We supply contractors who clean carpets in hotels and offices. They need a heated carpet extractor: a wheeled machine that sprays warm cleaning solution through a hand wand and sucks the dirty water back.

1. Volume: 2,000 machines a year. Aim for a works cost under US$900 and production tooling under US$250,000.
2. Carry at least 50 L of clean solution. Take back at least 40 L of dirty water before suction stops by itself; about a fifth stays in the carpet.
3. Spray at least 2.5 L/min, with a pump that reaches 7 bar. Our solution hose needs a male 1/4 inch quick coupling to ISO 7241-B.
4. With the wand spraying a third of the time, deliver water at least 10 °C warmer than in the tank. It must never boil.
5. Pull at least 30 kPa with the hose blocked. Our vacuum hose has a 38 mm cuff.
6. Run spray, heat and vacuum together from one 120 V, 60 Hz, 20 A outlet (NEMA 5-20).
7. Fill from a bucket at no more than 650 mm above the floor. Empty by gravity into a toilet with a 400 mm rim.
8. Pass a 700 mm doorway. Length at most 950 mm, height at most 1,150 mm.
9. Weigh at most 50 kg dry. One person must pull it empty over a 25 mm threshold. It must go into a van with a 650 mm sill without being carried.
10. Stand on a 10° slope with either tank full.
11. A mechanic must reach motor, pump and heater without removing the tanks or unplugging wires.
12. The operator must see the dirty water arrive and be able to clean the tank by hand, through an opening at least 140 mm clear.
13. Carry our wand, a 38 mm tube, on the machine.

**Design reasoning**

## What the loads are

The worst rolling load is a full clean tank. I allow 41 kg dry and 58 kg of water, about 100 kg. Tipped back, all of it stands on two wheels: 100 × 9.81 / 2 = 490 N each, and three times that over a bump.

The worst tank load is suction. A motor that safely beats 30 kPa pulls 34 kPa when blocked, which puts 0.034 N/mm² on every dirty-tank wall.

## Which water goes where

Filling wants a low opening and draining wants a high outlet, so the clean tank goes below and the dirty tank above. Machinery sits under both, in a double-walled base.

| Question | Chosen | Alternative | Why it loses |
|---|---|---|---|
| Tank order | clean below, dirty above | dirty below | its floor would lie 300 to 355 mm up, under the 400 mm toilet rim |
| Tank position | stacked | side by side | 50 kg of water 140 mm off centre shifts the balance 50 × 140 / 91 = 77 mm sideways |
| Vacuum strength | 6 mm wall, four baffles | plain thick wall | a flat 554 mm span needs about 14 mm to stay at 25 MPa |
| Access | tanks hinge forward | tanks lift off | wiring and water hose must be parted each time |
| Hollow bodies | rotational moulding | blow or injection moulding | four large pressure tools would strain the tooling budget at 2,000 a year |

The fill opening is 547 mm above the floor, under an alcove in the dirty tank. The drain spigot is at 582 mm, and its hose of about 0.6 m stows in a groove up the side.

## Keeping the dirty tank from collapsing

A clamped 6 mm strip across the tank would see pL²/2t² = 0.034 × 554² / 72 = 145 MPa, far beyond polyethylene. Two rows of baffles, 190 mm apart face to face, cut that to 0.034 × 190² / 72 = 17 MPa between them. The end bays are less regular; I estimate a peak of 21 MPa, to be tested. HDPE yields at about 25 MPa when cold, and bears less in warm water and under repeated suction, so this is too close.

The baffles go in through the lid's 166 mm hole, so their main blade is 162 mm wide.

Air enters through a barb with a 31 mm bore, and an elbow turns the water down. Air leaves through a float cage and standpipe. The wet exhaust leaves under the tail, 264 mm edge to edge from the motor's cooling inlet. A run on the floor must show that the motor does not breathe its own spray.

## Heat from what the outlet has left

The vacuum motor takes 13.2 A and the pump 1 A. An 800 W heater adds 6.7 A, making 20.9 A. At work the wand throttles the motor to an estimated 10.5 A and the total to 18.2 A.

At 3 L/min for a third of the time, the rise is 800 × 60 / 4,186 = 11 °C before losses. In continuous spray it is only 4 °C, so the user starts with warm water. A 93 °C thermostat, backed by a thermal cut-out, is set 7 °C under boiling at sea level; how far it overshoots with the spray shut has to be measured. Each load has its own switch.

## Rolling, tipping and loading

Rear wheels are 300 mm. Over a 25 mm threshold they need 0.66 of the weight as pull, 267 N empty; 200 mm wheels need 355 N. The 75 mm castors would need 2.8 times the load on them, so the user tips the machine back to lift them across.

The axle is 16 mm steel. With 34.5 mm from tread centre to mid-bush, a bump gives 3 × 490 × 34.5 / 402 = 126 MPa. A 12 mm axle would reach 299 MPa, above the steel's 235 MPa yield.

Two small wheels high on the back meet a 650 mm sill when the machine is tipped back about 25°. The user then lifts the foot and slides it in.

## Opening the machine

Two 8 mm pins at the front carry both tanks and the control housing. Four screws into the base release them, and they swing 131.5° until the dirty tank rests on the floor. Wiring and suction hose have slack and stay connected; the stretch vacuum hose pulls off.

## Materials and processes

| Pieces | Material, process | What it asks of the shape |
|---|---|---|
| Base, tanks, control housing, motor adapter | HDPE, rotational moulding | even walls (5 mm; vacuum tank 6, adapter 4), round corners, openings cut afterwards |
| Cooling duct | HDPE, blow moulding | 3 mm wall, round corners |
| Fill cover, wheel centres, hub covers, loading wheels | PP, injection moulding | thin walls, draft |
| Lid; lid ring | clear copolyester; ABS, injection moulded | 160 mm threads turned afterwards, so the tools need no unscrewing cores |
| Tyres | foam, moulded on the wheel centre | a tongue to grip |
| Baffles | HDPE sheet, 10 mm, routed | flat, weldable to the tank |
| Outlet, switch and pump plates | aluminium 5052, laser cut | flat, round corners |
| Lock plates; axle | zinc-plated mild steel, laser cut; sawn bar | stock sizes |
| Hinge pins | stainless steel, turned | groove for a clip |
| Axle bushes | acetal, injection moulding | draft |
| Standpipe; motor spacers | PVC; aluminium, sawn tube | stock sizes |
| Hose and wand clips | stainless spring steel, cut and bent | wide bends |
| Gaskets | EPDM, die cut | flat, no thin webs |

Motor, pump, heater, castors, switches, breaker, hoses and fittings are bought. At this volume their development would cost more than it saves.

## Order of assembly

1. Fit inserts, bushes, axle, wheels, castors and mains cord to the base.
2. Stack adapter, motor and duct; add pump, heater and terminal block. Clamp the hot hose to the coupling before the outlet plate is screwed on, then fit the pressure and exhaust hoses.
3. Weld the baffles into the dirty tank through the lid hole, then fit inlet, float, standpipe, lid ring and drain hose.
4. Fit outlet and strainer to the clean tank, stack the tanks on two dowels and screw the control housing across both.
5. Fit the hinge pins, connect the wiring and the suction hose with the tanks open, push the vacuum hose on its tube as they close, and fit the lock plates.
6. Fit lid and fill cover.

## Check against the brief

| Need | Verdict |
|---|---|
| 1 Cost, tooling | Not costed; both sums must be worked out before release. Rotational moulds, flat plates and bought units serve it |
| 2 Capacity | Met by estimate: 58 L clean up to the fill opening; dirty 51 L, or 49 L when full vacuum draws the walls in |
| 3 Spray | Pump rated 3 L/min and 8.3 bar; flow at the wand to be tested. Coupling met |
| 4 Heat | 11 °C before losses; this and the margin to boiling to be tested |
| 5 Suction | Motor rated 34 kPa, but need 6 calls for a smaller one; its pull, and the tank once strengthened, to be tested. Cuff met |
| 6 One outlet | Missed: 20.9 A with the inlet open and about 18.2 A at work. The US electrical code allows one plug-in appliance only 16 A on a 20 A circuit. 10 °C takes 700 W before losses, so the heater has 800 W, or 6.7 A; 1,000 W would cost the motor another 1.7 A. A smaller vacuum motor must bring the sum down to 16 A, which leaves it at most 16 − 1 − 6.7 = 8.3 A. Whether it then still pulls 30 kPa has to be tested |
| 7 Fill, drain | Met: 547 mm and 582 mm |
| 8 Size | Met: 827 long, 598 wide, 1,043 high |
| 9 Mass, threshold, van | 41 kg estimated; all three to be tested |
| 10 Slope | Missed: no wheel has a brake, so it rolls unless chocked. It tips only at about 16°, with the centre of mass at mid-length and 700 mm up and the castors turned inward. Brakes must lock all four wheels, and the castors' swivels too; the recesses around the castors must widen to clear the pedals and let a foot in |
| 11 Access | Met, with both tanks empty |
| 12 Opening | Met: about 157 mm inside the thread, clear lid. Reach behind the baffles to be tested |
| 13 Wand | One spring clip with 37 mm jaws grips the tube, with no rest under it; to be tested |

I accept these weak spots, except the first two and the last two, which must go:

- The breaker may trip if the heater runs while the vacuum hose is open.
- The vacuum tank's estimated stress leaves little margin. A thicker wall or more baffles must lower it.
- A brimful clean tank can fill the dirty tank early if the carpet keeps little.
- About 1 L stays in the dirty tank after draining, and some clean water stays in the hollow hinge knuckle.
- The tanks are lowered by hand, without a stay, and the loose fill cover must come off first. A damped stay must let them sink slowly both ways, and hold them part-way while a hand pushes the vacuum hose on; its strength has to be worked out.
- Without a brake, the machine must be chocked on a slope.

To the buyer: the model that follows still has the large motor, the weak vacuum tank, no brakes and no stay. All four changes hold up its release.

design.py (build123d, millimetres) builds the pieces and their assembly, and ends with product, the parts list, where each made piece names the folder of its shop programs. Its other words: bodies: what moves as one, the first standing still; joins: how the copies of a body hold; joints: a tree, each at 0 in the pose drawn; stops: copies that meet at the end of a range; rolls: how it runs on the floor; cables: drawn only; order: each copy with the way it comes from, and how far; show: about six seconds of the product at work; along: threaded on before the wire is fixed; slings: cloth or cord fast to two bodies; in_place: wound, tied or threaded where it sits; carries: the load of its use; yearly: how many are made in a year; spec: the ratings, loads, sizes and flows of such a product. Part 1 of 2:

FILE: design.py
import math
from functools import cache

from build123d import *


# Bodies
WALL, VACUUM_WALL, ADAPTER_WALL, DUCT_WALL = 5, 6, 4, 3  # walls of the hollow mouldings
RAKE, LOW_SEAM_Z, HIGH_SEAM_Z = 5, 300, 534  # both seams rise to the rear
HALF_W, WAIST_Z, SIDE_R = 283, 570, 15000  # crowned sides of the tanks
BACK_Y, BACK_Z, BACK_R, CORNER_R = 777, 810, 2000, 32
CREASE_X, FLANK_X, CROWN = 218, 281, 14
CREASE = [(23, 220), (52, 380), (85, 540), (117, 660), (153, 765), (182, 821), (219, 859), (275, 885), (380, 912), (500, 928), (650, 937), (800, 941)]
FLANK = [(124, 220), (150, 380), (176, 540), (200, 655), (224, 750), (243, 793), (269, 821), (314, 838), (400, 854), (510, 871), (650, 889), (800, 901)]
DECK_Z, RIDGE_FOOT, RIDGE_SLOPE, WELL_Z = 870, 576, 35, 855
BASE_X, BASE_Z, BASE_LEAN, BILGE = 281, 54, 3.5, ((110, 17), (570, 50))
BAY_X, BAY_Y, FLOOR_Z, SHELF_Z = 203, (116, 655), 84, 136
HOUSING_X, HOUSING_Y, PANEL_SLOPE = 135, 626, 13
HINGE_Y, HINGE_Z, HINGE_OPEN, KNUCKLE_X, EAR_X, EAR_R, PIN_D, PIN_IN = 54, 279, 131.5, 183, 215, 31, 8, 36
PIN_HEAD, GROOVE_D, GROOVE_W, GROOVE_AT = (11, 2), 7, 0.95, PIN_IN + 2  # for an E-clip DIN 6799 between knuckle and ear
# Horn sections: x, y, z, half thickness, half width
HORN = [(246, 741, 840, 24, 24), (246, 741, 862, 29.5, 29.5), (249, 742, 882, 28, 28), (251, 741, 915, 26, 26), (249, 736, 958, 23, 23),
        (240, 727, 990, 22, 24), (224, 712, 1014, 20, 26), (205, 694, 1032, 19, 26)]

# Running gear
AXLE_Y, AXLE_D, WHEEL_R, WHEEL_X, ARCH_X = 676, 16, 150, 262, 231
CASTOR_X, CASTOR_Y, CASTOR_H, CASTOR_HOLES, CASTOR_SLOT = 180, 122, 100, (49, 59), (12, 8.5)  # the bolts stand in the middle of the plate's slots
LOADER_Y, LOADER_Z, LOADER_R, LOADER_W, SHOULDER, BUSH_D = 754, 780, 35, 18, 20, 24
TYRE_W, RIM_R, HUB_IN, HUB_OUT, WEB = 46, 111, 27.5, 14, 3.5
COVER_R, COVER_EDGE, COVER_TOP, HOOK_R, HOOK_W, HOOKS = 92, 17, 32, 79, 18, 5

# Drain hose: from the top of its lower bend, two arcs (radius, angle) and a straight
HOSE_X, HOSE_D, HOSE_BORE = 235, 48, 38
HOSE_FROM, HOSE_HEADING, HOSE_ARCS, HOSE_END = (150.5, 590), 84, ((580, 18), (190, 55.5)), 130
HOSE_BEND, HOSE_DIP, HOSE_TAIL, CUFF_L, CAP_L = 40, 35, 66, 55, 34
SPIGOT_DROP = 11  # the spigot sits at the foot of its wall

# Air and water
MOTOR_AT, MOTOR_BOLTS, MOTOR_LUGS, RISER_AT, PIPE_D = (-102, 546), 84, (60, 180, 300), (8, 590), 42
PIPE_NOTCH, DUCT_TURN, DUCT_REACH, DUCT_MOUTH, EXHAUST_AT = 490, 15, 128, 48, (-55, 735)  # the wet exhaust leaves under the tail, far from the duct's mouth
VENT_D, VENTS_AT = 40, [(110, 520), (-80, 335), (0, 335), (0, 420)]  # too narrow for a hand
ADAPTER_H, RISER_H, MOTOR_H, LUG_H, HORN_H = 32, 211, 172, 83, 101
SPACER_BORE, SPACER_D, SPACER_L = 7, 10, 116
PIPE_WALL, PIPE_DOWN, PIPE_UP, CAGE_X, CAGE_H, HEAD_H, BALL_D, SEAT_D = 3.5, 60, 217, -60, 110, 36, 44, 34  # the float shuts at 51 L
BAFFLE_Y, BAFFLE_X, BAFFLE_T = {"Front": 335, "Rear": 535}, 60, 10
BAFFLE_TOE, BAFFLE_BEAK, BAFFLE_HEEL, BAFFLE_TIP = (55, 22), (25, 12), (80, 58), 3  # length and height of the two tapers and of the cut corner
PUMP_AT, PUMP_HOLES, HEATER_AT, HEATER_HOLES, FOOT_HOLE = (100, 390), (57, 96), (85, 179), (100, 84), 8
PORT_X, PUMP_AXIS, HEATER_AXIS, STRIP_AT, STRIP_HOLES = 158, 50, 42, (120, 600), 48
WATERWAY, BARB_L, OUTLET_H, PIPE_1_4, PIPE_3_8, PIPE_1_1_4 = 7.5, 20, 19, 13.7, 16.66, 42.2
SUCTION_LOOP = [(-185, 350, 250), (-185, 270, 137)]  # slack that lets the tanks swing right open
CORD_D, LOOM_D, SWITCH_TABS, ROCKER_TILT = 12, 8, (0, 10), 16

# Lid, fill cover, plates and clips
LID_D, LID_PITCH, RING_R, RING_T, RING_SEAT, RING_SCREWS, LID_HOLE = 160, 3, 105, 3.5, 6.3, 95, 166
RING_THREAD, RING_DEEP, LID_DEEP, LID_THREAD = 14, 20, 70, (-5, -20)
RING_SLOT, RING_FOOT = (8, 5.5), (11.5, 9)  # radial slots take up the tank's shrinkage
FILL_Y, FILL_SIZE, FILL_R = 151, (216, 58), 14
PLATE_T, PUMP_PLATE_T, SPRING_T, NUT_HEAD, PENNY_T = 2, 3, 0.6, 1, 1.6
RUBBER_T, RUBBER_SET, FOAM_T, FOAM_SET, LID_FOAM_T, MOTOR_FOAM_T = 2, 1.7, 3, 2, 4, 10  # gaskets, free and squeezed
OUTLET_SIZE, OUTLET_SCREWS = (282, 94), [(u, v) for u in (-134, 0, 134) for v in (-40, 40)]
COUPLING_AT, EARTH_AT = (-75, -2), (24, -1)
PANEL_OUTLINE = [(-109, -48, 10), (109, -48, 10), (109, 48, 10), (38, 48, 3), (38, 7, 22), (-38, 7, 22), (-38, 48, 3), (-109, 48, 10)]
PANEL_SCREWS = [(u, 39.5) for u in (-99, -50, 50, 99)] + [(u, -39.5) for u in (-99, 0, 99)]
PANEL_WINDOWS = [(-72, -12, 58, 36), (0, -15, 60, 22), (72, -12, 58, 36)]  # u, v, width, length
SWITCHES, BREAKER_AT, STUD_AT, SWITCH_CUT = {"vacuum": (86, -13), "pump": (-58, -13), "heater": (-86, -13)}, (10, -15), (-19, -15), (22.2, 30.4)
CLIP_FOOT, CLIP_BEND, CLIP_WRAP, CLIP_FLARE, CLIP_TIP, CLIP_W = 6, 3, 130, 60, 4, 32
HOSE_CLIP, WAND_CLIP = (23.7, 33, (0,)), (18.5, 26, (-10, 10))  # radius of the jaws, height of their centre, holes

X, Y, Z = Vector(1, 0, 0), Vector(0, 1, 0), Vector(0, 0, 1)
LOW = (Align.CENTER, Align.CENTER, Align.MIN)
SIDES = (-1, 1)


def tan(degrees):
    return math.tan(math.radians(degrees))


def tipped(x, y, z, angle=0):
    """A plane through a point, turned about X from level: at 90 it faces the front, at -90 the rear."""
    return Plane((x, y, z), X, Z.rotate(Axis.X, angle))


def sideways(side, x, y, z):
    return Plane((side * x, y, z), Y, X * side)


def at(plane, u=0, v=0, h=0, under=False):
    """The same plane with its origin moved; under turns it over."""
    return Plane(plane.from_local_coords((u, v, h)), plane.x_dir, -plane.z_dir if under else plane.z_dir)


def grid(plane, across, along):
    return [at(plane, i * across / 2, j * along / 2) for i in SIDES for j in SIDES]


def hose_run(lead, end):
    """The middle line of the drain hose and of its groove."""
    with BuildLine() as run:
        part = Line(Vector(HOSE_FROM) - X.rotate(Axis.Z, HOSE_HEADING) * lead, HOSE_FROM)
        for radius, angle in HOSE_ARCS:
            part = JernArc(part @ 1, part % 1, radius, -angle)
        Line(part @ 1, part @ 1 + (part % 1) * end)
    return Plane.YZ.offset(HOSE_X) * run.wire()


LOW_SEAM, HIGH_SEAM = tipped(0, 0, LOW_SEAM_Z, RAKE), tipped(0, 0, HIGH_SEAM_Z, RAKE)
FLOOR, SHELF, WELL = tipped(0, 0, FLOOR_Z), tipped(0, 0, SHELF_Z), tipped(0, 435, WELL_Z)
OUTLET, APRON, ALCOVE = tipped(0, 47, 173, 90), tipped(0, 72, 358, 79), tipped(0, 220, 650, 73)
SPINE = tipped(0, HOUSING_Y, 0, -90)  # the wall of both tanks that carries the control housing
TAIL = tipped(0, 724, 363, -76)  # the face of base and housing that takes the lock plates
PANEL = tipped(0, 700, 880, -PANEL_SLOPE)
INLET = tipped(-229, 378, 899, 99)
BEND = at(tipped(HOSE_X, *HOSE_FROM, HOSE_HEADING), h=-HOSE_BEND).origin
SPIGOT_WALL = at(tipped(*BEND, 90 + HOSE_DIP), 0, -HOSE_BEND, -HOSE_TAIL)
SPIGOT = at(SPIGOT_WALL, 0, -SPIGOT_DROP)
HOSE_TIP = Plane(hose_run(1, HOSE_END) @ 1, X, hose_run(1, HOSE_END) % 1)
CLIP = Plane(HOSE_TIP.origin - HOSE_TIP.z_dir * 118, HOSE_TIP.z_dir, -HOSE_TIP.y_dir.rotate(Axis((0, 0, 0), HOSE_TIP.z_dir), 22)).offset(-33)
WAND = Plane((0, 712, 640), Z, Y)
MOTOR = at(FLOOR, *MOTOR_AT)
DUCT = Plane(MOTOR.origin, X.rotate(Axis.Z, DUCT_TURN), Z)
RISER_WAY = math.degrees(math.atan2(RISER_AT[1] - MOTOR_AT[1], RISER_AT[0] - MOTOR_AT[0]))
STANDPIPE = at(HIGH_SEAM, RISER_AT[0], 581)
SUMP = at(LOW_SEAM, -70, 170, under=True)
GLAND, WIRE_HOLE = at(TAIL, 135, 60), at(SPINE, -30, -420, under=True)
RING, OUTLET_PLATE = at(WELL, h=FOAM_SET), at(OUTLET, h=NUT_HEAD)
SWITCH_PLATE = at(PANEL, h=FOAM_SET + PLATE_T)
BLOWER_H = PENNY_T + SPACER_L + 4 - LUG_H
BLOWER, DUCT_UNDER = at(MOTOR, h=BLOWER_H), BLOWER_H + MOTOR_H + 3
PUMP, HEATER, STRIP = at(FLOOR, *PUMP_AT, PUMP_PLATE_T), at(SHELF, *HEATER_AT), at(FLOOR, *STRIP_AT)
FLOAT = at(STANDPIPE, h=PIPE_UP)
WHEELS = [sideways(s, WHEEL_X, AXLE_Y, WHEEL_R) for s in SIDES]
CASTORS = [Plane((s * CASTOR_X, CASTOR_Y, CASTOR_H), Y, Z) for s in SIDES]

# Axes and ports of the bought units, in their own coordinates
CASTOR_AXLE, ROCKER_PIVOT = tipped(-30, 0, 37.5 - CASTOR_H, -90), tipped(0, 0, 1.1, -90)
EXHAUST, ELBOW_PORT = tipped(EXHAUST_AT[0] - MOTOR_AT[0], 72, HORN_H, -90), sideways(1, 9, 0, 10.8)
PUMP_PORTS = [tipped(PORT_X - PUMP_AT[0], s * 45, PUMP_AXIS, -90 * s) for s in SIDES]
HEATER_PORTS = [tipped(PORT_X - HEATER_AT[0], 32, HEATER_AXIS, -90), sideways(-1, 87, 0, HEATER_AXIS)]

# Seats of the threaded inserts
CASTOR_SEATS = [p for s in SIDES for p in grid(tipped(s * CASTOR_X, CASTOR_Y, CASTOR_H, 180), *CASTOR_HOLES[::-1])]
MOTOR_SEATS = [at(MOTOR, *X.rotate(Axis.Z, RISER_WAY + a) * MOTOR_BOLTS) for a in MOTOR_LUGS]
PUMP_SEATS = grid(at(FLOOR, *PUMP_AT), *PUMP_HOLES)
HEATER_SEATS = grid(at(SHELF, *HEATER_AT), *HEATER_HOLES)
LOCKS, LOCK_HOLES = [at(TAIL, s * 85) for s in SIDES], (24, 50)
LOCK_SEATS = [p for lock in LOCKS for p in grid(lock, *LOCK_HOLES)]
SOLUTION_SEATS, RECOVERY_SEATS = ([at(SPINE, s * 80, -z) for s in SIDES] for z in (500, 680))
LOADER_SEATS = [sideways(-s, -HOUSING_X - 2, LOADER_Y, LOADER_Z) for s in SIDES]
DOWELS = [at(HIGH_SEAM, s * 178, 225) for s in SIDES]
PINS = [sideways(s, KNUCKLE_X, HINGE_Y, HINGE_Z) for s in SIDES]
RING_SEATS = [at(WELL, *X.rotate(Axis.Z, 60 * k) * RING_SCREWS) for k in range(6)]
LOOM_SEATS = [at(LOW_SEAM, -8, v, under=True) for v in (150, 400)]

# Seats of the rivet nuts, in dry walls only
OUTLET_SEATS, PANEL_SEATS = [at(OUTLET, *p) for p in OUTLET_SCREWS], [at(PANEL, *p) for p in PANEL_SCREWS]
WAND_SEATS, STRIP_SEATS = [at(WAND, u) for u in WAND_CLIP[2]], [at(STRIP, s * STRIP_HOLES / 2) for s in SIDES]
BAY_SEATS = [Plane((90, BAY_Y[0], 268), Z, Y), tipped(149, BAY_Y[1], 195, 90)]  # for the clips of loom and cord
BASE_NUTS, HOUSING_NUTS = OUTLET_SEATS + STRIP_SEATS + BAY_SEATS, PANEL_SEATS + WAND_SEATS

# What is cut after moulding. Drilled: place, diameter, depth. Routed: place, width, length, corner radius, depth.
EXHAUST_HOLES = [tipped(EXHAUST_AT[0], BAY_Y[1], BLOWER.origin.Z + HORN_H, 90), tipped(*EXHAUST_AT, BASE_Z, 180)]
DRILLED = {
    "base": [(p, 7, 8) for p in BASE_NUTS] + [(at(OUTLET, *COUPLING_AT), 40, 76), (at(OUTLET, *EARTH_AT), 20, 76), (GLAND, 20.25, 8), (at(GLAND, h=-96, under=True), 45, 26)]
    + [(at(p, h=ARCH_X - WHEEL_X), BUSH_D + 0.25, 10) for p in WHEELS] + [(at(p, h=EAR_X - KNUCKLE_X), PIN_D + 0.2, 36) for p in PINS] + [(p, 50, 8) for p in EXHAUST_HOLES],
    "solution": [(SUMP, 26, 8)],
    "recovery": [(INLET, 42.5, 7), (SPIGOT, 34, 9), (at(STANDPIPE, under=True), 50, 9)],
    "housing": [(p, 7, 8) for p in HOUSING_NUTS] + [(at(p, h=WALL), 9, 8) for p in SOLUTION_SEATS + RECOVERY_SEATS] + [(WIRE_HOLE, 25, 8)],
    "adapter": [(tipped(0, 0, ADAPTER_H), 50, 6), (tipped(RISER_AT[0] - MOTOR_AT[0], RISER_AT[1] - MOTOR_AT[1], RISER_H), 35, 7)],
    "duct": [(tipped(0, 0, DUCT_UNDER, 180), 50, 6), (tipped(0, -DUCT_REACH, -14, 180), 40, 6)],
}
ROUTED = {
    "solution": [(at(HIGH_SEAM, 0, FILL_Y), *FILL_SIZE, FILL_R, 7)],
    "recovery": [(tipped(*WELL.origin, RAKE).offset(8), LID_HOLE, LID_HOLE, LID_HOLE / 2, 23)],
    "housing": [(at(PANEL, u, v), a, b, 6, 7) for u, v, a, b in PANEL_WINDOWS],
}


# Each hollow moulding is its outer form less the same form shrunk by the wall, w.

def recess(plane, width, height, depth, corner, edge, w, draft=(1, 1)):
    """A drafted recess with its floor on the plane, grown by w."""
    with BuildPart() as tool:
        for level in (-w, depth):
            more = [level * tan(d) + w * math.hypot(1, tan(d)) for d in draft]
            with BuildSketch(plane.offset(level)):
                RectangleRounded(width + 2 * more[0], height + 2 * more[1], corner + min(more))
        loft(ruled=True)
        fillet(tool.faces().sort_by(Axis(plane.origin, plane.z_dir))[0].edges(), edge + w)
    return tool.part


def prism(corners, half, w=0, plane=Plane.YZ, edge=0):
    """An outline of corners (u, v, radius), drawn out to both sides and grown by w."""
    with BuildPart() as tool:
        with BuildSketch(plane) as outline:
            Polygon(*[c[:2] for c in corners], align=None)
            for u, v, radius in corners:
                if radius:
                    fillet(outline.vertices().sort_by_distance((u, v, 0))[0], radius)
            if w:
                offset(amount=w, kind=Kind.INTERSECTION)
        extrude(amount=half + w, both=True)
        if edge:
            fillet([e for f in tool.faces().filter_by(plane) for e in f.edges()], edge + w)
    return tool.part


def socket(plane, d, depth, w, edge=3):
    """A blind hole left by a core pin, grown by w."""
    with BuildPart() as pin:
        with Locations(at(plane, h=-depth - w)):
            Cylinder(d / 2 + w, depth + w + 1, align=LOW)
        fillet(pin.faces().sort_by(Axis(plane.origin, plane.z_dir))[0].edges(), edge + w)
    return pin.part


def beyond(plane, w):
    """All that lies in front of a plane, grown by w."""
    return Solid.make_box(2400, 2400, 1000, at(plane, -1200, -1200, -w))


def rim(radius, w):
    """What a rim's radius is at the depth w. Inside, the melt rounds every corner."""
    return max(radius - 0.8 * w, 0.4 * w)


def cut(body, tool, radius=0):
    """Cuts the tool out of the body in hand and rounds the rim that it leaves."""
    add(tool, mode=Mode.SUBTRACT)
    if radius:
        fillet(body.edges(Select.NEW), radius)


def core_pins(body, places, d, depth, w):
    """Blind holes for inserts and pins. The melt gathers a little thicker on their cores."""
    cut(body, [socket(p, d, depth, 1.07 * w) for p in places], 0.25 * w)


def blend(body, radius):
    """Blends the feature that was added last into the body."""
    fillet(body.edges(Select.NEW), radius)


def sheet(rails, w):
    """A smooth surface through rails of points, moved inward by w."""
    face = Face.make_surface_from_array_of_points(rails, tol=0.2, min_deg=3)
    return sheet([[p - face.normal_at(p) * w for p in rail] for rail in rails], 0) if w else face


def stations():
    crease, flank = (Edge.make_spline([Vector(0, y, z) for y, z in line]) for line in (CREASE, FLANK))
    return [(crease @ (k / 40), flank @ (k / 40), X.cross(crease % (k / 40))) for k in range(41)]


def front(w):
    """The crowned face that sweeps up the front and over the top."""
    return sheet([[p + X * x + out * CROWN * (1 - (x / CREASE_X) ** 2) for p, _, out in stations()] for x in range(-300, 301, 150)], w)


@cache
def skin(w):
    """The outside that both tanks share."""
    across = [k / 5 - 0.25 for k in range(8)]
    corner = sheet([[p + X * (CREASE_X + (FLANK_X - CREASE_X) * t) + (q - p) * (0.4 * t + 0.6 * t * t) for p, q, _ in stations()] for t in across], w)
    with BuildPart() as body:
        with BuildSketch(Plane.XZ):
            with BuildLine():
                sides = [CenterArc((s * (HALF_W - SIDE_R), WAIST_Z), SIDE_R - w, 90 - s * 91.28, s * 2.8) for s in SIDES]
                for end in (0, 1):
                    Line(sides[0] @ end, sides[1] @ end)
            make_face()
        extrude(amount=-800)
        with Locations((0, BACK_Y - BACK_R, BACK_Z)):
            Cylinder(BACK_R - w, 600, rotation=(0, 90, 0), mode=Mode.INTERSECT)
        fillet([e for e in body.edges(Select.NEW) if abs(e.center().X) > CREASE_X], CORNER_R - w)
        for surface in (front(w), corner, corner.mirror(Plane.YZ)):
            add(max(body.part.split(surface, Keep.ALL), key=lambda s: s.volume), mode=Mode.REPLACE)
        add(Solid.make_box(600, 200, 200, tipped(-300, RIDGE_FOOT + 90, DECK_Z + 8)), mode=Mode.SUBTRACT)
        fillet([e for e in body.edges() if e.center().Y < 500 and e.bounding_box().size.Z > 500], 16 - w)
    return body.part


def notch(w):
    """The room of the control housing in the back of both tanks."""
    x = HOUSING_X + 2
    return prism([(-x, HOUSING_Y, 30), (x, HOUSING_Y, 30), (x, 900, 0), (-x, 900, 0)], 1100, w, Plane.XY)


def groove(path, radius, w, side=1):
    """A round-bottomed channel along a corner of the tank, open upward and outward, closed at its end."""
    r = radius + w
    keel = r * tan(67.5)
    with BuildPart() as channel:
        with BuildSketch(Plane(path @ 0, X * side, (path % 0) * -side)):
            Polygon((-r, -keel), (110 - r, 110 - keel), (110 - r, 110), (-r, 110), align=None)
            fillet(vertices().sort_by(Axis.Y)[0], r)
        sweep(path=path)
        fillet([e for end in (0, 1) for e in channel.faces().sort_by_distance(path @ end)[0].edges()], 6 + w)
    return channel.part


def spigot_room(w):
    """Where the drain hose turns in under the recovery tank."""
    head, foot = at(SPIGOT_WALL, 0, 34).origin, at(SPIGOT_WALL, 0, -220).origin
    with BuildPart() as room:
        add(prism([(209, 0, 0), (209, 500, 0), (261, 500, 0), (261, 195, 10), (351, 165, 0), (351, 0, 0)], 900, w, Plane.XY))
        add(prism([(-50, foot.Z, 0), (-50, head.Z, 0), (head.Y, head.Z, 14), (foot.Y, foot.Z, 0)], 400, w), mode=Mode.INTERSECT)
        fillet([e for e in room.edges(Select.NEW) if e.center().Z > foot.Z + 1 and e.center().Y > 1 and e.center().X < 350], 5 + w)
    return room.part


def horn(w):
    spine = Edge.make_spline([Vector(s[:3]) for s in HORN])
    with BuildPart() as body:
        for k, (*centre, thick, wide) in enumerate(HORN):
            way = spine.tangent_at(Vector(centre)) if k > 3 else Z
            with BuildSketch(Plane(Vector(centre) - way * w * (k == len(HORN) - 1), way.cross(X - Y), way)):
                Ellipse(thick - 1.07 * w, wide - 1.07 * w)  # the melt gathers in the horns
        loft()
        fillet(body.faces().sort_by(Axis.Z)[-1].edges(), 12 - w)
    return body.part


def oval(w):
    """The seat of the nameplate, with a flank of 30 degrees."""
    with BuildPart() as seat:
        for level in (-10 - w, 2):
            more = (level + 10) / tan(30) + 2 * w
            with BuildSketch(at(ALCOVE, 0, 3, level)):
                Ellipse(79 + more, 32 + more)
        loft()
    return seat.part

@cache
def recovery_form(w=0):
    rise = 300 * tan(RIDGE_SLOPE)
    with BuildPart() as tank:
        add(skin(w))
        cut(tank, prism([(RIDGE_FOOT - 300, DECK_Z + rise, 0), (RIDGE_FOOT, DECK_Z, 12), (900, DECK_Z, 0), (900, DECK_Z + rise, 0)], 400, w), rim(9, w))
        cut(tank, recess(at(WELL, 0, 282), 296, 800, 110, 70 + w / 3, 5, w, (16, 45)), rim(8, w))  # the lid's well
        cut(tank, recess(at(ALCOVE, 0, -98), 252, 380, 150, 36, 5, w, (21, 35)), rim(12, w))
        cut(tank, oval(w))
        cut(tank, notch(w), rim(9, w))
        cut(tank, groove(hose_run(110, HOSE_END + 8 + w), HOSE_D / 2 + 5, w), rim(9, w))
        add(prism([(335, 800, 31), (335, 928, 33), (425, 936, 90), (520, 880, 33), (520, 800, 31)], 32, -w, Plane.YZ.offset(INLET.origin.X), 30))
        blend(tank, 4 + w)
        cut(tank, recess(at(INLET, -64, 64), 200, 200, 260, 36, 4, w), rim(7.5, w))
        cut(tank, spigot_room(w), rim(8.5, w))  # the wall beside the hose ends blunt
        cut(tank, beyond(at(HIGH_SEAM, under=True), w), rim(7.5, w))
        cut(tank, recess(CLIP, 42, 24, 16, 6, 3, w, (20, 35)), rim(0, w))
        add([horn(w), horn(w).mirror(Plane.YZ)])
        blend(tank, 3 + w)
        core_pins(tank, RING_SEATS + [CLIP], 6, 10, w)
        core_pins(tank, RECOVERY_SEATS, 7, 12, w)
        core_pins(tank, LOADER_SEATS, 9, 15, w)
        core_pins(tank, [at(p, under=True) for p in DOWELS], 12.5, 19, w)
    return tank.part


def shield_relief(w):
    """What is set back below and beside the U-shaped shield on the front of the solution tank."""
    with BuildPart() as relief:
        with Locations((0, 60, 385)):
            Box(580, 160, 290)
        add(min(relief.part.split(front(w + 6), Keep.ALL), key=lambda s: s.center().Y), mode=Mode.REPLACE)
        with BuildPart(mode=Mode.SUBTRACT):
            for level in (-45, 25):
                with BuildSketch(tipped(0, 22, 300, 79).offset(level)) as outline:
                    Polygon((-185, 0), (185, 0), (262, 400), (-262, 400), align=None)
                    fillet(outline.vertices().group_by(Axis.Y)[0], 125)
                    offset(amount=-level - w * math.sqrt(2), kind=Kind.INTERSECTION)
            loft()
    return relief.part


@cache
def solution_form(w=0):
    with BuildPart() as tank:
        add(skin(w))
        cut(tank, recess(at(APRON, 0, 200), 296, 400, 80, 72, 5, w, (26, 34)), rim(12, w))
        cut(tank, beyond(at(HIGH_SEAM, h=100), w))
        cut(tank, notch(w), rim(9, w))
        cut(tank, prism([(-50, PIPE_NOTCH, 25), (50, PIPE_NOTCH, 25), (50, 700, 0), (-50, 700, 0)], 1100, w, Plane.XY), rim(12, w))
        cut(tank, prism([(205, 0, 27), (205, 285, 27), (261, 285, 27), (261, 185, 10), (340, 155, 27), (340, 0, 27)], 50, w, Plane.XY.offset(566), 24), rim(8, w))
        cut(tank, beyond(HIGH_SEAM, w), rim(6.5, w))
        cut(tank, shield_relief(1.06 * w))  # the melt gathers in the step
        with BuildPart(mode=Mode.PRIVATE) as under:
            clear = HINGE_Z + EAR_R  # bevelled in front to swing past the base's ears
            add([beyond(at(LOW_SEAM, under=True), w), prism([(-40, 0, 0), (-40, clear + 60, 0), (80, clear, 60), (200, clear, 0), (200, 0, 0)], 400, w)])
            cut(under, prism([(-10, 400, 0), (-10, 286, 12), (36, 254, 24), (79, 254, 24), (79, 400, 0)], KNUCKLE_X, -w, edge=8), 3 + w)
        cut(tank, under.part, rim(6.5, w))
        core_pins(tank, SOLUTION_SEATS, 7, 12, w)
        core_pins(tank, LOOM_SEATS, 6, 10, w)
        core_pins(tank, DOWELS, 10.6, 19, w)
        core_pins(tank, PINS, PIN_D + 0.6, PIN_IN + 4, w)
    return tank.part


def bilge(w):
    """What the round of the base's lower edge takes away as it grows toward the wheel."""
    with BuildPart() as tool:
        for y, radius in BILGE:
            with BuildSketch(Plane.XZ.offset(-y)):
                with Locations((BASE_X - radius, BASE_Z + radius)):
                    Rectangle(radius + 9, radius + 9, align=(Align.MIN, Align.MAX))
                    Circle(radius - w, mode=Mode.SUBTRACT)
        loft(ruled=True)
    return tool.part


@cache
def base_form(w=0):
    with BuildPart() as base:
        with BuildSketch(tipped(0, -2, BASE_Z, -BASE_LEAN).offset(-20)) as plan:
            with BuildLine():
                ThreePointArc((-205, 19), (0, 0), (205, 19))
                for s in SIDES:
                    ThreePointArc((s * 205, 19), (s * 256, 60), (s * BASE_X, 122))
                Polyline((BASE_X, 122), (BASE_X, 900), (-BASE_X, 900), (-BASE_X, 122))
            make_face()
            fillet([v for v in plan.vertices() if v.Y < 200], 50)
            if w:
                offset(amount=-w)
        extrude(amount=450)
        cut(base, beyond(TAIL, w), CORNER_R - w)
        cut(base, beyond(tipped(0, 0, BASE_Z, 180), w), rim(18, w))
        cut(base, beyond(LOW_SEAM, w), rim(13, w))
        cut(base, [bilge(w), bilge(w).mirror(Plane.YZ)])
        for s in SIDES:
            cut(base, recess(sideways(s, ARCH_X, AXLE_Y + 100, WHEEL_R - 100), 514, 514, 80, WHEEL_R + 7, 5, w), rim(5, w))
        cut(base, recess(tipped(0, -14, 230), 2 * KNUCKLE_X + 6, 212, 90, 10, 7, w), rim(8, w))
        cut(base, recess(at(OUTLET, 0, 96), 296, 300, 70, 8, 5, w, (18, 24)), rim(6, w))
        cut(base, [recess(sideways(s, EAR_X, HINGE_Y - 16, HINGE_Z + 20), 64, 80, 70, 22, 5, w, (8, 3)) for s in SIDES], rim(0, w))
        with BuildPart(mode=Mode.PRIVATE) as bay:
            add(prism([(BAY_Y[0], 500, 0), (BAY_Y[0], SHELF_Z, 14), (248, SHELF_Z, 20), (278, FLOOR_Z, 14), (BAY_Y[1], FLOOR_Z, 14), (BAY_Y[1], 500, 0)], BAY_X, w, edge=10))
        cut(base, bay.part, rim(6, w))
        cut(base, [socket(tipped(s * CASTOR_X, CASTOR_Y, BASE_Z - 5, 180), 144, CASTOR_H - BASE_Z + 5, w, 8) for s in SIDES], rim(5, w))
        vents = [(at(DUCT, 0, -DUCT_REACH), DUCT_MOUTH + 2), *[(at(FLOOR, *p), VENT_D) for p in VENTS_AT]]
        cut(base, [Solid.make_cylinder(d / 2 + w, 60, at(p, h=-45)) for p, d in vents], rim(5, w))
        core_pins(base, MOTOR_SEATS + PUMP_SEATS + HEATER_SEATS + LOCK_SEATS[1::2], 7, 12, w)
        core_pins(base, CASTOR_SEATS, 9, 15, w)
    return base.part


@cache
def housing_form(w=0):
    foot, knee = at(TAIL, 0, 30).origin, at(TAIL, 0, -52).origin
    with BuildPart() as housing:
        add(prism([(-HOUSING_X, HOUSING_Y, 30), (HOUSING_X, HOUSING_Y, 30), (HOUSING_X, 900, 0), (-HOUSING_X, 900, 0)], 1000, -w, Plane.XY))
        with BuildPart(mode=Mode.PRIVATE) as back:
            with BuildSketch(Plane.YZ) as outline:
                with Locations((BACK_Y - BACK_R, BACK_Z)):
                    Circle(BACK_R)
                Polygon((500, 200), (foot.Y + 25, foot.Z - 100), (knee.Y, knee.Z), (knee.Y + 200, knee.Z + 200), (900, 1100), (500, 1100), align=None, mode=Mode.INTERSECT)
                fillet([v for v in outline.vertices() if 400 < v.Y < 500], 20)
                if w:
                    offset(amount=-w)
            extrude(amount=200, both=True)
        add(back.part, mode=Mode.INTERSECT)
        fillet([e for e in housing.edges(Select.NEW) if abs(e.center().X) > HOUSING_X - 8 and e.center().Y > 700], 14 - w)
        cut(housing, beyond(PANEL.offset(9), w), rim(9, w))
        cut(housing, beyond(at(LOW_SEAM, h=1, under=True), w), rim(8, w))
        cut(housing, recess(PANEL, 226, 104, 20, 14, 4, w, (30, 30)), rim(7, w))
        for s in SIDES:
            cut(housing, prism([(s * 98, LOADER_Z - 42, 15), (s * 98, LOADER_Z + 42, 15), (s * 200, LOADER_Z + 42, 0), (s * 200, LOADER_Z - 42, 0)], 900, w, Plane.XZ), rim(6, w))
        cut(housing, prism([(-32, 712, 18), (32, 712, 18), (32, 900, 0), (-32, 900, 0)], 1000, w, Plane.XY), rim(6, w))
        cut(housing, [Solid.make_cylinder(10 + w, 180, p.offset(WALL - 2 * w)) for p in SOLUTION_SEATS + RECOVERY_SEATS], rim(0, w))
        core_pins(housing, LOCK_SEATS[::2], 7, 12, w)
    return housing.part


@cache
def adapter_form(w=0):
    riser = Vector(RISER_AT) - Vector(MOTOR_AT)
    with BuildPart() as adapter:
        with BuildSketch(Plane.XY.offset(w)):
            with BuildLine():
                big, small = 74 - w, 36 - w
                turn = math.degrees(math.acos((big - small) / riser.length))
                arcs = [CenterArc((0, 0), big, RISER_WAY + turn, 360 - 2 * turn), CenterArc(riser, small, RISER_WAY - turn, 2 * turn)]
                Line(arcs[0] @ 0, arcs[1] @ 1)
                Line(arcs[0] @ 1, arcs[1] @ 0)
            make_face()
        extrude(amount=ADAPTER_H - 2 * w)
        fillet(adapter.edges().filter_by(Plane.XY), 7 - w)
        with Locations(riser + Z * 20):
            Cylinder(PIPE_D / 2 - w, RISER_H - 20 - w, align=LOW)
        blend(adapter, 4 + w)
        fillet(adapter.edges().sort_by(Axis.Z)[-1], 4.6 - w)
    return adapter.part


@cache
def duct_form(w=0):
    top, near, far = DUCT_UNDER + 32, 35 - DUCT_REACH, -35 - DUCT_REACH
    with BuildPart() as duct:
        add(prism([(40, DUCT_UNDER, 10), (40, top, 10), (far, top, 50), (far, 0, 7.5), (near, 0, 7.5), (near, DUCT_UNDER, 12)], 35, -w, edge=7))
        add(socket(tipped(0, -DUCT_REACH, 10), DUCT_MOUTH, 24, -w, 3.6))  # the mouth stands in a hole of the floor
        blend(duct, 2 + w)
    return duct.part


def hollow(name, form, wall=WALL):
    with BuildPart() as piece:
        add(form(0))
        cut(piece, form(wall))
        cut(piece, [Solid.make_cylinder(d / 2, depth + 1, at(place, h=-depth)) for place, d, depth in DRILLED[name]])
        for place, width, length, radius, depth in ROUTED.get(name, []):
            with BuildSketch(place.offset(1)):
                RectangleRounded(width, length, radius) if 2 * radius < width else Circle(radius)
            extrude(amount=-depth - 1, mode=Mode.SUBTRACT)
    return piece.part


def make_base():
    return hollow("base", base_form)


def make_solution_tank():
    return hollow("solution", solution_form)


def make_recovery_tank():
    """It stands level on its bottom, and leans by the rake when fitted."""
    with BuildPart() as tank:
        add(hollow("recovery", recovery_form, VACUUM_WALL), rotation=(-RAKE, 0, 0))
    return tank.part


def make_control_housing():
    return hollow("housing", housing_form)


def make_motor_adapter():
    return hollow("adapter", adapter_form, ADAPTER_WALL)


def make_cooling_duct():
    return hollow("duct", duct_form, DUCT_WALL)


# Injection mouldings

def turned(*profile):
    """A solid of revolution about Z from points (radius, z)."""
    with BuildPart() as body:
        with BuildSketch(Plane.XZ):
            Polygon(*profile, align=None)
        revolve(axis=Axis.Z)
    return body.part


def fill_cover_form(w):
    """The fill cover's outside, or with w its inside; it runs on below its rim."""
    with BuildPart() as form:
        for drop in (w, 60):
            nose, wide, rear = 93 - drop * tan(16), 135 + drop * tan(4), 188 + drop * tan(2)
            with BuildSketch(Plane.XY.offset(7 - drop)) as plan:
                with BuildLine():
                    ThreePointArc((-wide, nose + 11), (0, nose), (wide, nose + 11))
                    Polyline((wide, nose + 11), (rear - 67, rear), (67 - rear, rear), (-wide, nose + 11))
                make_face()
                fillet(plan.vertices(), 5)
                if w:
                    offset(amount=-w)
        loft(ruled=True)
        fillet(form.faces().sort_by(Axis.Z)[-1].edges(), 3.2 - w)
        with Locations((0, 93, -42)):  # the hood for the fingers
            add(Solid.make_sphere(1).transform_geometry(Matrix([[78 - w, 0, 0, 0], [0, 27 - w, 0, 0], [0, 0, 46 - w, 0]])))
        cut(form, recess(tipped(0, FILL_Y, -24), FILL_SIZE[0] - 15, FILL_SIZE[1] - 15, 40, FILL_R - 7, 4, w, (8, 8)))
    return form.part


def fill_cover_rim():
    """What lies below the rim of the fill cover: the apron hangs in front of the tank, with an arch under the hood."""
    with BuildPart() as below:
        add(prism([(0, -36, 0), (97, -36, 0), (107, 0, 0), (260, 0, 0), (260, -90, 0), (0, -90, 0)], 190))
        with Locations((0, 50, -300)):
            Cylinder(272, 104, rotation=(90, 0, 0))
        cut(below, recess(tipped(0, FILL_Y, -40), *FILL_SIZE, 45, FILL_R, 1, 0))
    return below.part


def make_fill_cover():
    with BuildPart() as cover:
        add(fill_cover_form(0))
        cut(cover, fill_cover_form(3))
        cut(cover, fill_cover_rim())
    return cover.part


def make_lid_ring(bore=(LID_D / 2, LID_D / 2)):
    with BuildPart() as ring:
        add(turned((bore[0], 0), (bore[1], -RING_THREAD), (80.4, -RING_THREAD), (80.5, -RING_DEEP), (82.3, -RING_DEEP), (82.6, 0), (RING_R, 0), (RING_R - 0.3, 5.5), (102.2, 5.5),
                   (102, RING_T), (88, RING_T), (87.8, RING_SEAT), (85.1, RING_SEAT), (85, RING_T), (80.5, RING_T), (80.4, 0)))
        with BuildSketch():  # the feet stop the gasket's squeeze
            with PolarLocations(RING_SCREWS, len(RING_SEATS)):
                SlotOverall(*RING_FOOT)
        extrude(amount=-FOAM_SET)
        with BuildSketch():
            with PolarLocations(RING_SCREWS, len(RING_SEATS)):
                SlotOverall(*RING_SLOT)
        extrude(amount=RING_T, both=True, taper=-1, mode=Mode.SUBTRACT)
    return ring.part


def make_lid(neck=(LID_D / 2, LID_D / 2)):
    with BuildPart() as lid:
        add(turned((0, -LID_DEEP), (75.5, -LID_DEEP), (77.4, -20), (neck[1], -20), (neck[0], 0), (88, 0), (87.8, 3), (76.7, 3), (76.2, -16), (74.4, -19), (72.6, 3 - LID_DEEP), (0, 3 - LID_DEEP)))
        with BuildSketch(Plane.YZ):  # the bar that the hand turns
            Polygon((-1.6, -68), (1.6, -68), (1, -30), (-1, -30), align=None)
        extrude(amount=74.5, both=True)
    return lid.part


def make_wheel_centre():
    half, bore = WEB / 2, AXLE_D / 2 + 0.12
    with BuildPart() as wheel:
        add(turned((bore, 0), (bore + 0.25, -HUB_IN), (11.6, -HUB_IN), (12.1, -half), (95.8, -half), (96.2, 14), (104.5, 16), (107.8, 17.5), (108.4, -21), (RIM_R - 0.3, -21), (RIM_R + 0.2, -half),
                   (124, -1.5), (124, 1.5), (RIM_R + 0.2, half), (RIM_R - 0.2, 21), (105, 21), (103.5, 19), (93, 17), (92.6, half), (12.1, half), (11.8, HUB_OUT), (bore + 0.13, HUB_OUT)))
        with BuildPart():  # spokes
            for k in range(HOOKS):
                with BuildSketch(Plane.YZ.rotated((0, 0, (k + 0.5) * 360 / HOOKS)).offset(11)):
                    Polygon((-1.5, 20), (1.5, 20), (0.9, -19), (-0.9, -19), align=None)
                extrude(amount=98.2)
            add(wheel_core(), mode=Mode.INTERSECT)
        with PolarLocations(HOOK_R - 1.9, HOOKS):  # slots for the cover's hooks
            Box(6, HOOK_W + 1, 10, mode=Mode.SUBTRACT)
    return wheel.part


def wheel_core():
    """What lies on the inner side of the wheel's parting."""
    return turned((0, 0), (94.5, 0), (94.5, 15.5), (104, 17.5), (109.5, 19), (109.5, 0), (300, 0), (300, -90), (0, -90))


def tyre_form():
    with BuildPart() as tyre:
        with BuildSketch(Plane.XZ):
            with BuildLine():
                Polyline((RIM_R + 4, 21), (RIM_R - 1, 20), (RIM_R - 1, -20), (RIM_R + 4, -21))
                for s in SIDES:
                    wall = Line((RIM_R + 4, s * 21), (WHEEL_R - 21, s * TYRE_W / 2))
                    ThreePointArc(wall @ 1, (WHEEL_R - 6.5, s * 16), (WHEEL_R, 0))
            make_face()
        revolve(axis=Axis.Z)
    return tyre.part


def make_tyre():
    with BuildPart() as tyre:
        add(tyre_form())
        cut(tyre, make_wheel_centre())
    return tyre.part


def hub_cover_form(w):
    """A dome with a raised shield."""
    rise = COVER_TOP - COVER_EDGE
    ball = (COVER_R ** 2 + rise ** 2) / (2 * rise)
    with BuildPart() as form:
        with Locations((0, 0, WEB / 2 - w)):
            Cone(COVER_R - w, COVER_R - w - 0.7, 40, align=LOW)
        with Locations((0, 0, COVER_TOP - ball)):
            Sphere(ball - w, rotation=(90, 0, 0), mode=Mode.INTERSECT)
        with BuildPart():
            with BuildSketch(Plane.XY.offset(COVER_EDGE - 1)) as outline:
                with BuildLine():
                    Polyline((38, 69), (-22, 62), (-22, -62), (38, -69))
                    ThreePointArc((38, -69), (76, 0), (38, 69))
                make_face()
                fillet(outline.vertices(), 20)
                offset(amount=-w - 0.5)
            extrude(amount=22, taper=22)
            with Locations((0, 0, COVER_TOP + 5 - ball)):
                Sphere(ball - w, rotation=(90, 0, 0), mode=Mode.INTERSECT)
    return form.part


def hook_windows():
    """The windows over the barbs, through which the mould forms their catching faces."""
    with BuildPart() as windows:
        with BuildSketch(Plane.XY.offset(-WEB / 2 - 0.1)):
            with PolarLocations(HOOK_R + 5, HOOKS):
                Rectangle(8, HOOK_W + 2)
        extrude(amount=40, taper=-0.6)
    return windows.part


def make_hub_cover():
    catch = -WEB / 2 - 0.1
    with BuildPart() as cover:
        add(hub_cover_form(0))
        cut(cover, hub_cover_form(2.5))
        for k in range(HOOKS):
            with BuildSketch(Plane.XZ.rotated((0, 0, k * 360 / HOOKS))):
                Polygon((HOOK_R - 1, 20), (HOOK_R - 0.7, catch - 5), (HOOK_R + 0.6, catch - 5), (HOOK_R + 1.9, catch - 0.6), (HOOK_R + 1.9, catch), (HOOK_R + 1.5, catch), (HOOK_R + 1.5, 20), align=None)
            extrude(amount=HOOK_W / 2, both=True)
        cut(cover, hook_windows())
    return cover.part


def make_loading_wheel():
    r, h, hub = LOADER_R, LOADER_W / 2, SHOULDER / 2 - 0.2
    half = [(5.25, hub), (8, hub), (8.3, 1.5), (r - 3.6, 1.5), (r - 3.3, h), (r - 1, h), (r - 0.2, h - 1)]
    return turned(*half, (r, 0), *[(radius, -z) for radius, z in reversed(half)], (5.1, 0))


def make_axle_bush():
    bore = AXLE_D / 2 + 0.15
    return turned((bore, 3), (18, 3), (17.9, 0), (BUSH_D / 2, 0), (BUSH_D / 2 - 0.1, -10), (bore + 0.15, -10))


# Plates, gaskets, clips and bars

def flat(corners, thickness, holes=(), windows=()):
    """Sheet with an outline of corners (u, v, radius), holes (u, v, d) and windows (u, v, width, length, radius)."""
    with BuildPart() as plate:
        add(prism(corners, thickness / 2, plane=Plane.XY.offset(thickness / 2)))
        with BuildSketch():
            for u, v, d in holes:
                with Locations((u, v)):
                    Circle(d / 2)
            for u, v, *size in windows:
                with Locations((u, v)):
                    RectangleRounded(*size)
        extrude(amount=thickness, mode=Mode.SUBTRACT)
    return plate.part


def oblong(width, length, radius):
    return [(i * width / 2, j * length / 2, radius) for i, j in ((-1, -1), (1, -1), (1, 1), (-1, 1))]


def four(across, along, d):
    return [(u, v, d) for u, v, _ in oblong(across, along, 0)]


def make_outlet_plate():
    return flat(oblong(*OUTLET_SIZE, 4), PLATE_T, [(*p, 5.5) for p in OUTLET_SCREWS] + [(*COUPLING_AT, 14), (*EARTH_AT, 4.5)])

def make_switch_plate():
    holes = [(*p, 5.5) for p in PANEL_SCREWS] + [(*BREAKER_AT, 10.3), (*STUD_AT, 4.5)]
    return flat(PANEL_OUTLINE, PLATE_T, holes, [(*p, *SWITCH_CUT, 0.3) for p in SWITCHES.values()])


def make_switch_gasket():
    return flat(PANEL_OUTLINE, FOAM_T, [(*p, 10.5) for p in PANEL_SCREWS], [(*p, 6) for p in PANEL_WINDOWS])


def make_lock_plate():
    return flat(oblong(44, 70, 5), PLATE_T, four(*LOCK_HOLES, 9))


def make_pump_plate():
    return flat(oblong(80, 118, 6), PUMP_PLATE_T, four(*PUMP_HOLES, FOOT_HOLE))


def baffle_foot(y):
    return at(HIGH_SEAM, h=VACUUM_WALL).origin.Z + (y + BAFFLE_T / 2) * tan(RAKE)


def baffle_height(y):
    return WELL_Z - VACUUM_WALL - baffle_foot(y)


def baffle(y):
    """It props the recovery tank's bottom, side and well against the vacuum, and goes in by the lid's hole. Its tapers spread the load, and water drains past its cut corner."""
    height, width = baffle_height(y), HALF_W - VACUUM_WALL - BAFFLE_X
    waist, beak = BAFFLE_TOE[0], BAFFLE_TOE[0] - BAFFLE_BEAK[0]
    corners = [(0, 0, 0), (width - BAFFLE_HEEL[0], 0, 0), (width - 0.2, BAFFLE_HEEL[1], 0), (width - 1.8, height - 50, 0), (waist + 28, height, 0), (beak, height, 0),
               (beak, height - BAFFLE_TIP, 0), (waist, height - BAFFLE_BEAK[1], 20), (*BAFFLE_TOE, 20), (0, BAFFLE_TIP, 0)]
    return prism(corners, BAFFLE_T / 2, plane=Plane.XY.offset(BAFFLE_T / 2))


def make_front_baffle():
    return baffle(BAFFLE_Y["Front"])


def make_rear_baffle():
    return baffle(BAFFLE_Y["Rear"])


def ring(bore, outside, thickness):
    return turned((bore / 2, 0), (outside / 2, 0), (outside / 2, thickness), (bore / 2, thickness))


def make_ring_gasket():
    with BuildPart() as gasket:
        add(ring(LID_HOLE + 2, 2 * RING_R - 2, FOAM_T))
        with PolarLocations(RING_SCREWS, len(RING_SEATS)):
            Hole(RING_FOOT[0] / 2 + 0.25)
    return gasket.part


def make_lid_seal():
    return ring(LID_D + 1, LID_D + 9.5, LID_FOAM_T)


def make_inlet_gasket():
    return ring(42.5, 54, RUBBER_T)


def make_motor_gasket():
    return ring(52, 130, MOTOR_FOAM_T)


def clip_steps(radius, height):
    """Half of a spring clip, outward from the middle of its foot: straight, then a bend's angle and inner radius."""
    rise, reach = height - SPRING_T - CLIP_BEND, radius - CLIP_BEND
    span = math.hypot(CLIP_FOOT, rise)
    lift = math.degrees(math.atan2(CLIP_FOOT, rise) + math.acos(reach / span))
    return [(CLIP_FOOT, lift, CLIP_BEND), (math.sqrt(span ** 2 - reach ** 2), CLIP_WRAP - lift, radius), (1.5, -CLIP_FLARE, CLIP_BEND)]


def spring_clip(radius, height, holes):
    with BuildPart() as clip:
        with BuildSketch(Plane.YZ):
            with BuildLine():
                end, way = Vector(0, SPRING_T / 2), X
                for length, angle, inner in clip_steps(radius, height):
                    bend = JernArc(Line(end, end + way * length) @ 1, way, inner + SPRING_T / 2, angle)
                    end, way = bend @ 1, bend % 1
                Line(end, end + way * CLIP_TIP)
            trace(line_width=SPRING_T)
            mirror(about=Plane.YZ)
        extrude(amount=CLIP_W / 2, both=True)
        with Locations([(u, 0) for u in holes]):
            Cylinder(2.75, 3, mode=Mode.SUBTRACT)
    return clip.part


def make_hose_clip():
    return spring_clip(*HOSE_CLIP)


def make_wand_clip():
    return spring_clip(*WAND_CLIP)


def bar(d, length, edge):
    r = d / 2
    return turned((0, 0), (r - edge, 0), (r, edge), (r, length - edge), (r - edge, length), (0, length))


AXLE_L, PIN_L = 2 * (WHEEL_X + HUB_OUT + 7), PIN_IN + EAR_X - KNUCKLE_X + PIN_HEAD[1]


def make_axle():
    return bar(AXLE_D, AXLE_L, 1)


def make_hinge_pin():
    return unit([bar(PIN_D, PIN_L, 1), rod(PIN_HEAD[0], PIN_L - PIN_HEAD[1], PIN_L)], [Pos(Z=GROOVE_AT) * ring(GROOVE_D, PIN_D + 1, GROOVE_W)])


def make_motor_spacer():
    return ring(SPACER_BORE, SPACER_D, SPACER_L)


def make_standpipe():
    return ring(PIPE_D - 2 * PIPE_WALL, PIPE_D, PIPE_DOWN + PIPE_UP)


# Bought parts

def unit(solids, hollows=()):
    with BuildPart() as part:
        add(solids)
        if hollows:
            cut(part, hollows)
    return part.part


def rod(d, low, high, plane=Plane.XY):
    return Solid.make_cylinder(d / 2, high - low, plane.offset(low))


def block(width, length, low, high, u=0, v=0):
    return Solid.make_box(width, length, high - low, at(Plane.XY, u - width / 2, v - length / 2, low))


def hexagon(flats, low, high, plane=Plane.XY):
    with BuildPart() as part:
        with BuildSketch(plane.offset(low)):
            RegularPolygon(flats / 2, 6, major_radius=False)
        extrude(amount=high - low)
    return part.part


def barb(plane, d=10, length=BARB_L, teeth=3):
    step = 0.8 * length / teeth
    tail = [p for k in range(teeth, 0, -1) for p in ((d / 2 + 0.5, length - k * step), (d / 2 - 0.1, length - (k - 1) * step))]
    return plane * turned((0, 0), (d / 2, 0), (d / 2, 0.2 * length), *tail, (0, length))


def tube(path, bore, outside):
    with BuildPart() as part:
        with BuildSketch(Plane(path @ 0, z_dir=path % 0)):
            Circle(outside / 2)
            Circle(bore / 2, mode=Mode.SUBTRACT)
        sweep(path=path)
    return part.part


def run(radius, *points):
    """A path through points or planes' origins, with round bends."""
    with BuildLine() as line:
        FilletPolyline(*[getattr(p, "origin", p) for p in points], radius=radius)
    return line.wire()


def pan_screw(d, length):
    head, height = {4: (8, 3.1), 5: (9.5, 3.7), 6: (12, 4.6)}[d]
    body = turned((0, -length), (d / 2 - 0.5, -length), (d / 2, 0.5 - length), (d / 2, 0), (head / 2, 0), (head / 2, 0.55 * height), (0.33 * head, height), (0, height))
    return unit([body], [block(0.2 * d, d, height / 2, height), block(d, 0.2 * d, height / 2, height)])


def flange_bolt(d, length):
    flats, height, flange = {6: (10, 6.6, 14.2), 8: (13, 8.1, 18)}[d]
    return unit([hexagon(flats, 0, height), rod(flange, 0, 1.2), rod(d, -length, 0)])


def hex_nut(d, flats, height):
    return unit([hexagon(flats, 0, height)], [rod(d, 0, height)])


def insert(d, length):
    return unit([rod(d + 1, -length, 0)], [rod(d, -length, 0)])


def hose_clamp(d):
    return unit([rod(d + 1.2, -4, 4), block(10, 6, -4, 4, v=d / 2 + 2)], [rod(d - 0.4, -4, 4)])


def grommet(bore, hole, wall):
    r, lip = hole / 2, hole / 2 + 4
    return turned((bore / 2, 3), (lip, 3), (lip, 0), (r, 0), (r, -wall), (lip - 1.5, -wall), (r - 1, -wall - 3), (bore / 2, -wall - 3))


def clip_loop(d):
    """The axis of a P-clip's loop, seen from its screw."""
    return tipped(-10.5 - 0.3 * d, 0, d / 2 + 2.3, 90)


def p_clip(d):
    reach = -clip_loop(d).origin.X
    return unit([rod(d + 6.2, -7.2, 7.2, clip_loop(d)), block(reach + 6, 12, 0, 1.8, 3 - reach / 2)], [rod(d, -8, 8, clip_loop(d)), rod(5.3, 0, 2), block(50, 20, -2, 0)])


def make_rivet_nut():
    """As set, with its collar folded behind the wall."""
    return unit([rod(10, 0, NUT_HEAD), rod(7, -12, 0), rod(9.4, -WALL - 1.3, -WALL)], [rod(5, -12, 0), rod(5.6, -6.5, NUT_HEAD)])


def make_e_clip():
    return unit([rod(14, 0, 0.9)], [rod(GROOVE_D, 0, 0.9), block(8, 6, 0, 0.9, 4)])


def make_shoulder_screw():
    return unit([rod(16, SHOULDER, SHOULDER + 7), rod(10, 0, SHOULDER), rod(8, -13, 0)], [hexagon(5, SHOULDER + 3, SHOULDER + 7)])


def make_axle_cap():
    return turned((7.96, 2), (13.5, 0), (14, 0), (14, 3.5), (8, 8.5), (0, 10), (0, 9.5), (7.8, 8), (13.5, 3.3), (13.5, 0.5), (7.96, 2.4))


def make_castor_plate():
    with BuildPart() as plate:
        add(prism(oblong(67, 77, 6), 1.25, plane=Plane.XY.offset(-1.25)))
        with BuildSketch():
            for u, v, _ in oblong(*CASTOR_HOLES, 0):
                with Locations((u, v)):
                    SlotOverall(*CASTOR_SLOT, rotation=math.copysign(45, u * v))
        extrude(amount=-2.5, mode=Mode.SUBTRACT)
    return unit([plate.part, rod(44, -6.8, -2.5), rod(10, -14.2, -2.5), rod(15, -16.5, -14.2)])


def make_castor_fork():
    cheek = [(-25, -11.5, 0), (25, -11.5, 0), (25, -20, 4), (-27, -78, 10), (-43, -68, 10)]
    fork = unit([prism(cheek, 18.5, plane=Plane.XZ), rod(50, -11.5, -7)], [block(100, 32, -90, -14), rod(10.2, -15, 0)])
    return unit([fork, rod(8, -25, 25, CASTOR_AXLE), hexagon(13, 18.5, 23.5, CASTOR_AXLE), hexagon(13, -23.5, -18.5, CASTOR_AXLE)])


def make_castor_wheel():
    half = [(4.1, 15.8), (9, 15.8), (9, 5), (25, 5), (25, 11), (28.5, 11), (28.5, 12.5), (37.5, 12.5)]
    with BuildPart() as wheel:
        add(turned(*half, *[(radius, -z) for radius, z in reversed(half)]))
        fillet(wheel.edges().filter_by(GeomType.CIRCLE).group_by(SortBy.RADIUS)[-1], 4)
    return CASTOR_AXLE * wheel.part


def make_vacuum_motor():
    turns = [Rot(Z=RISER_WAY + a) for a in MOTOR_LUGS]
    case = [rod(145, 0, 123), rod(92, 123, MOTOR_H), rod(44, MOTOR_H, MOTOR_H + 11), block(128, 22, 145, 165), rod(44, -72, 28, EXHAUST)]
    lugs = [turn * block(24, 18, LUG_H - 4, LUG_H, MOTOR_BOLTS - 4) for turn in turns]
    air = [rod(50, 0, 120), rod(38, -72, 28, EXHAUST), rod(36, 0, 55, sideways(1, 0, 0, HORN_H)), rod(40, 128, 190), rod(32, -50, 50, tipped(0, 0, 146, 90))]
    return unit(case + lugs, air + [turn * rod(6.6, 0, LUG_H, tipped(MOTOR_BOLTS, 0, 0)) for turn in turns])


def make_pump():
    axis = sideways(1, 0, 0, PUMP_AXIS)
    body = [flat(oblong(76, 112, 6), 3, four(*PUMP_HOLES, FOOT_HOLE)), block(70, 40, 3, 20), rod(76, -100, 35, axis), rod(84, 35, 80, axis), rod(40, 80, 94, axis)]
    return unit(body + [rod(20, -20, 0, p) for p in PUMP_PORTS] + [barb(p) for p in PUMP_PORTS], [rod(WATERWAY, -50, BARB_L, p) for p in PUMP_PORTS])


def make_heater():
    foot = [flat(oblong(120, 96, 6), 2, four(*HEATER_HOLES, FOOT_HOLE))] + [block(12, 30, 2, 20, s * 30) for s in SIDES]
    body = [rod(60, -85, 85, sideways(1, 0, 0, HEATER_AXIS)), block(80, 26, HEATER_AXIS + 20, HEATER_AXIS + 44)]
    tails = [rod(18, -12, 0, p) for p in HEATER_PORTS] + [barb(p) for p in HEATER_PORTS]
    return unit(foot + body + tails, [rod(WATERWAY, -deep, BARB_L, p) for p, deep in zip(HEATER_PORTS, (35, 163))])


def make_tank_outlet():
    return unit([rod(26, -WALL, OUTLET_H), rod(38, 0, 4)], [rod(PIPE_3_8, -WALL, OUTLET_H)])


def make_strainer():
    basket = turned((4, -11.5), (PIPE_3_8 / 2, -11.5), (PIPE_3_8 / 2, 0), (11, 0), (11, 6), (26, 6), (26, 18), (18, 30), (0, 35), (0, 34), (17.4, 29), (25, 17.6), (25, 7), (4, 7))
    return unit([basket], [rod(8, -30, 30, Plane.XZ.rotated((0, 0, 30 * k)).shift_origin((0, 0, 12.5))) for k in range(6)])


def make_elbow_barb():
    return unit([block(18, 18, 0, 20), rod(PIPE_3_8, -11.5, 0), barb(ELBOW_PORT)], [rod(WATERWAY, -11.5, 14.5), rod(WATERWAY, -10, BARB_L, ELBOW_PORT)])
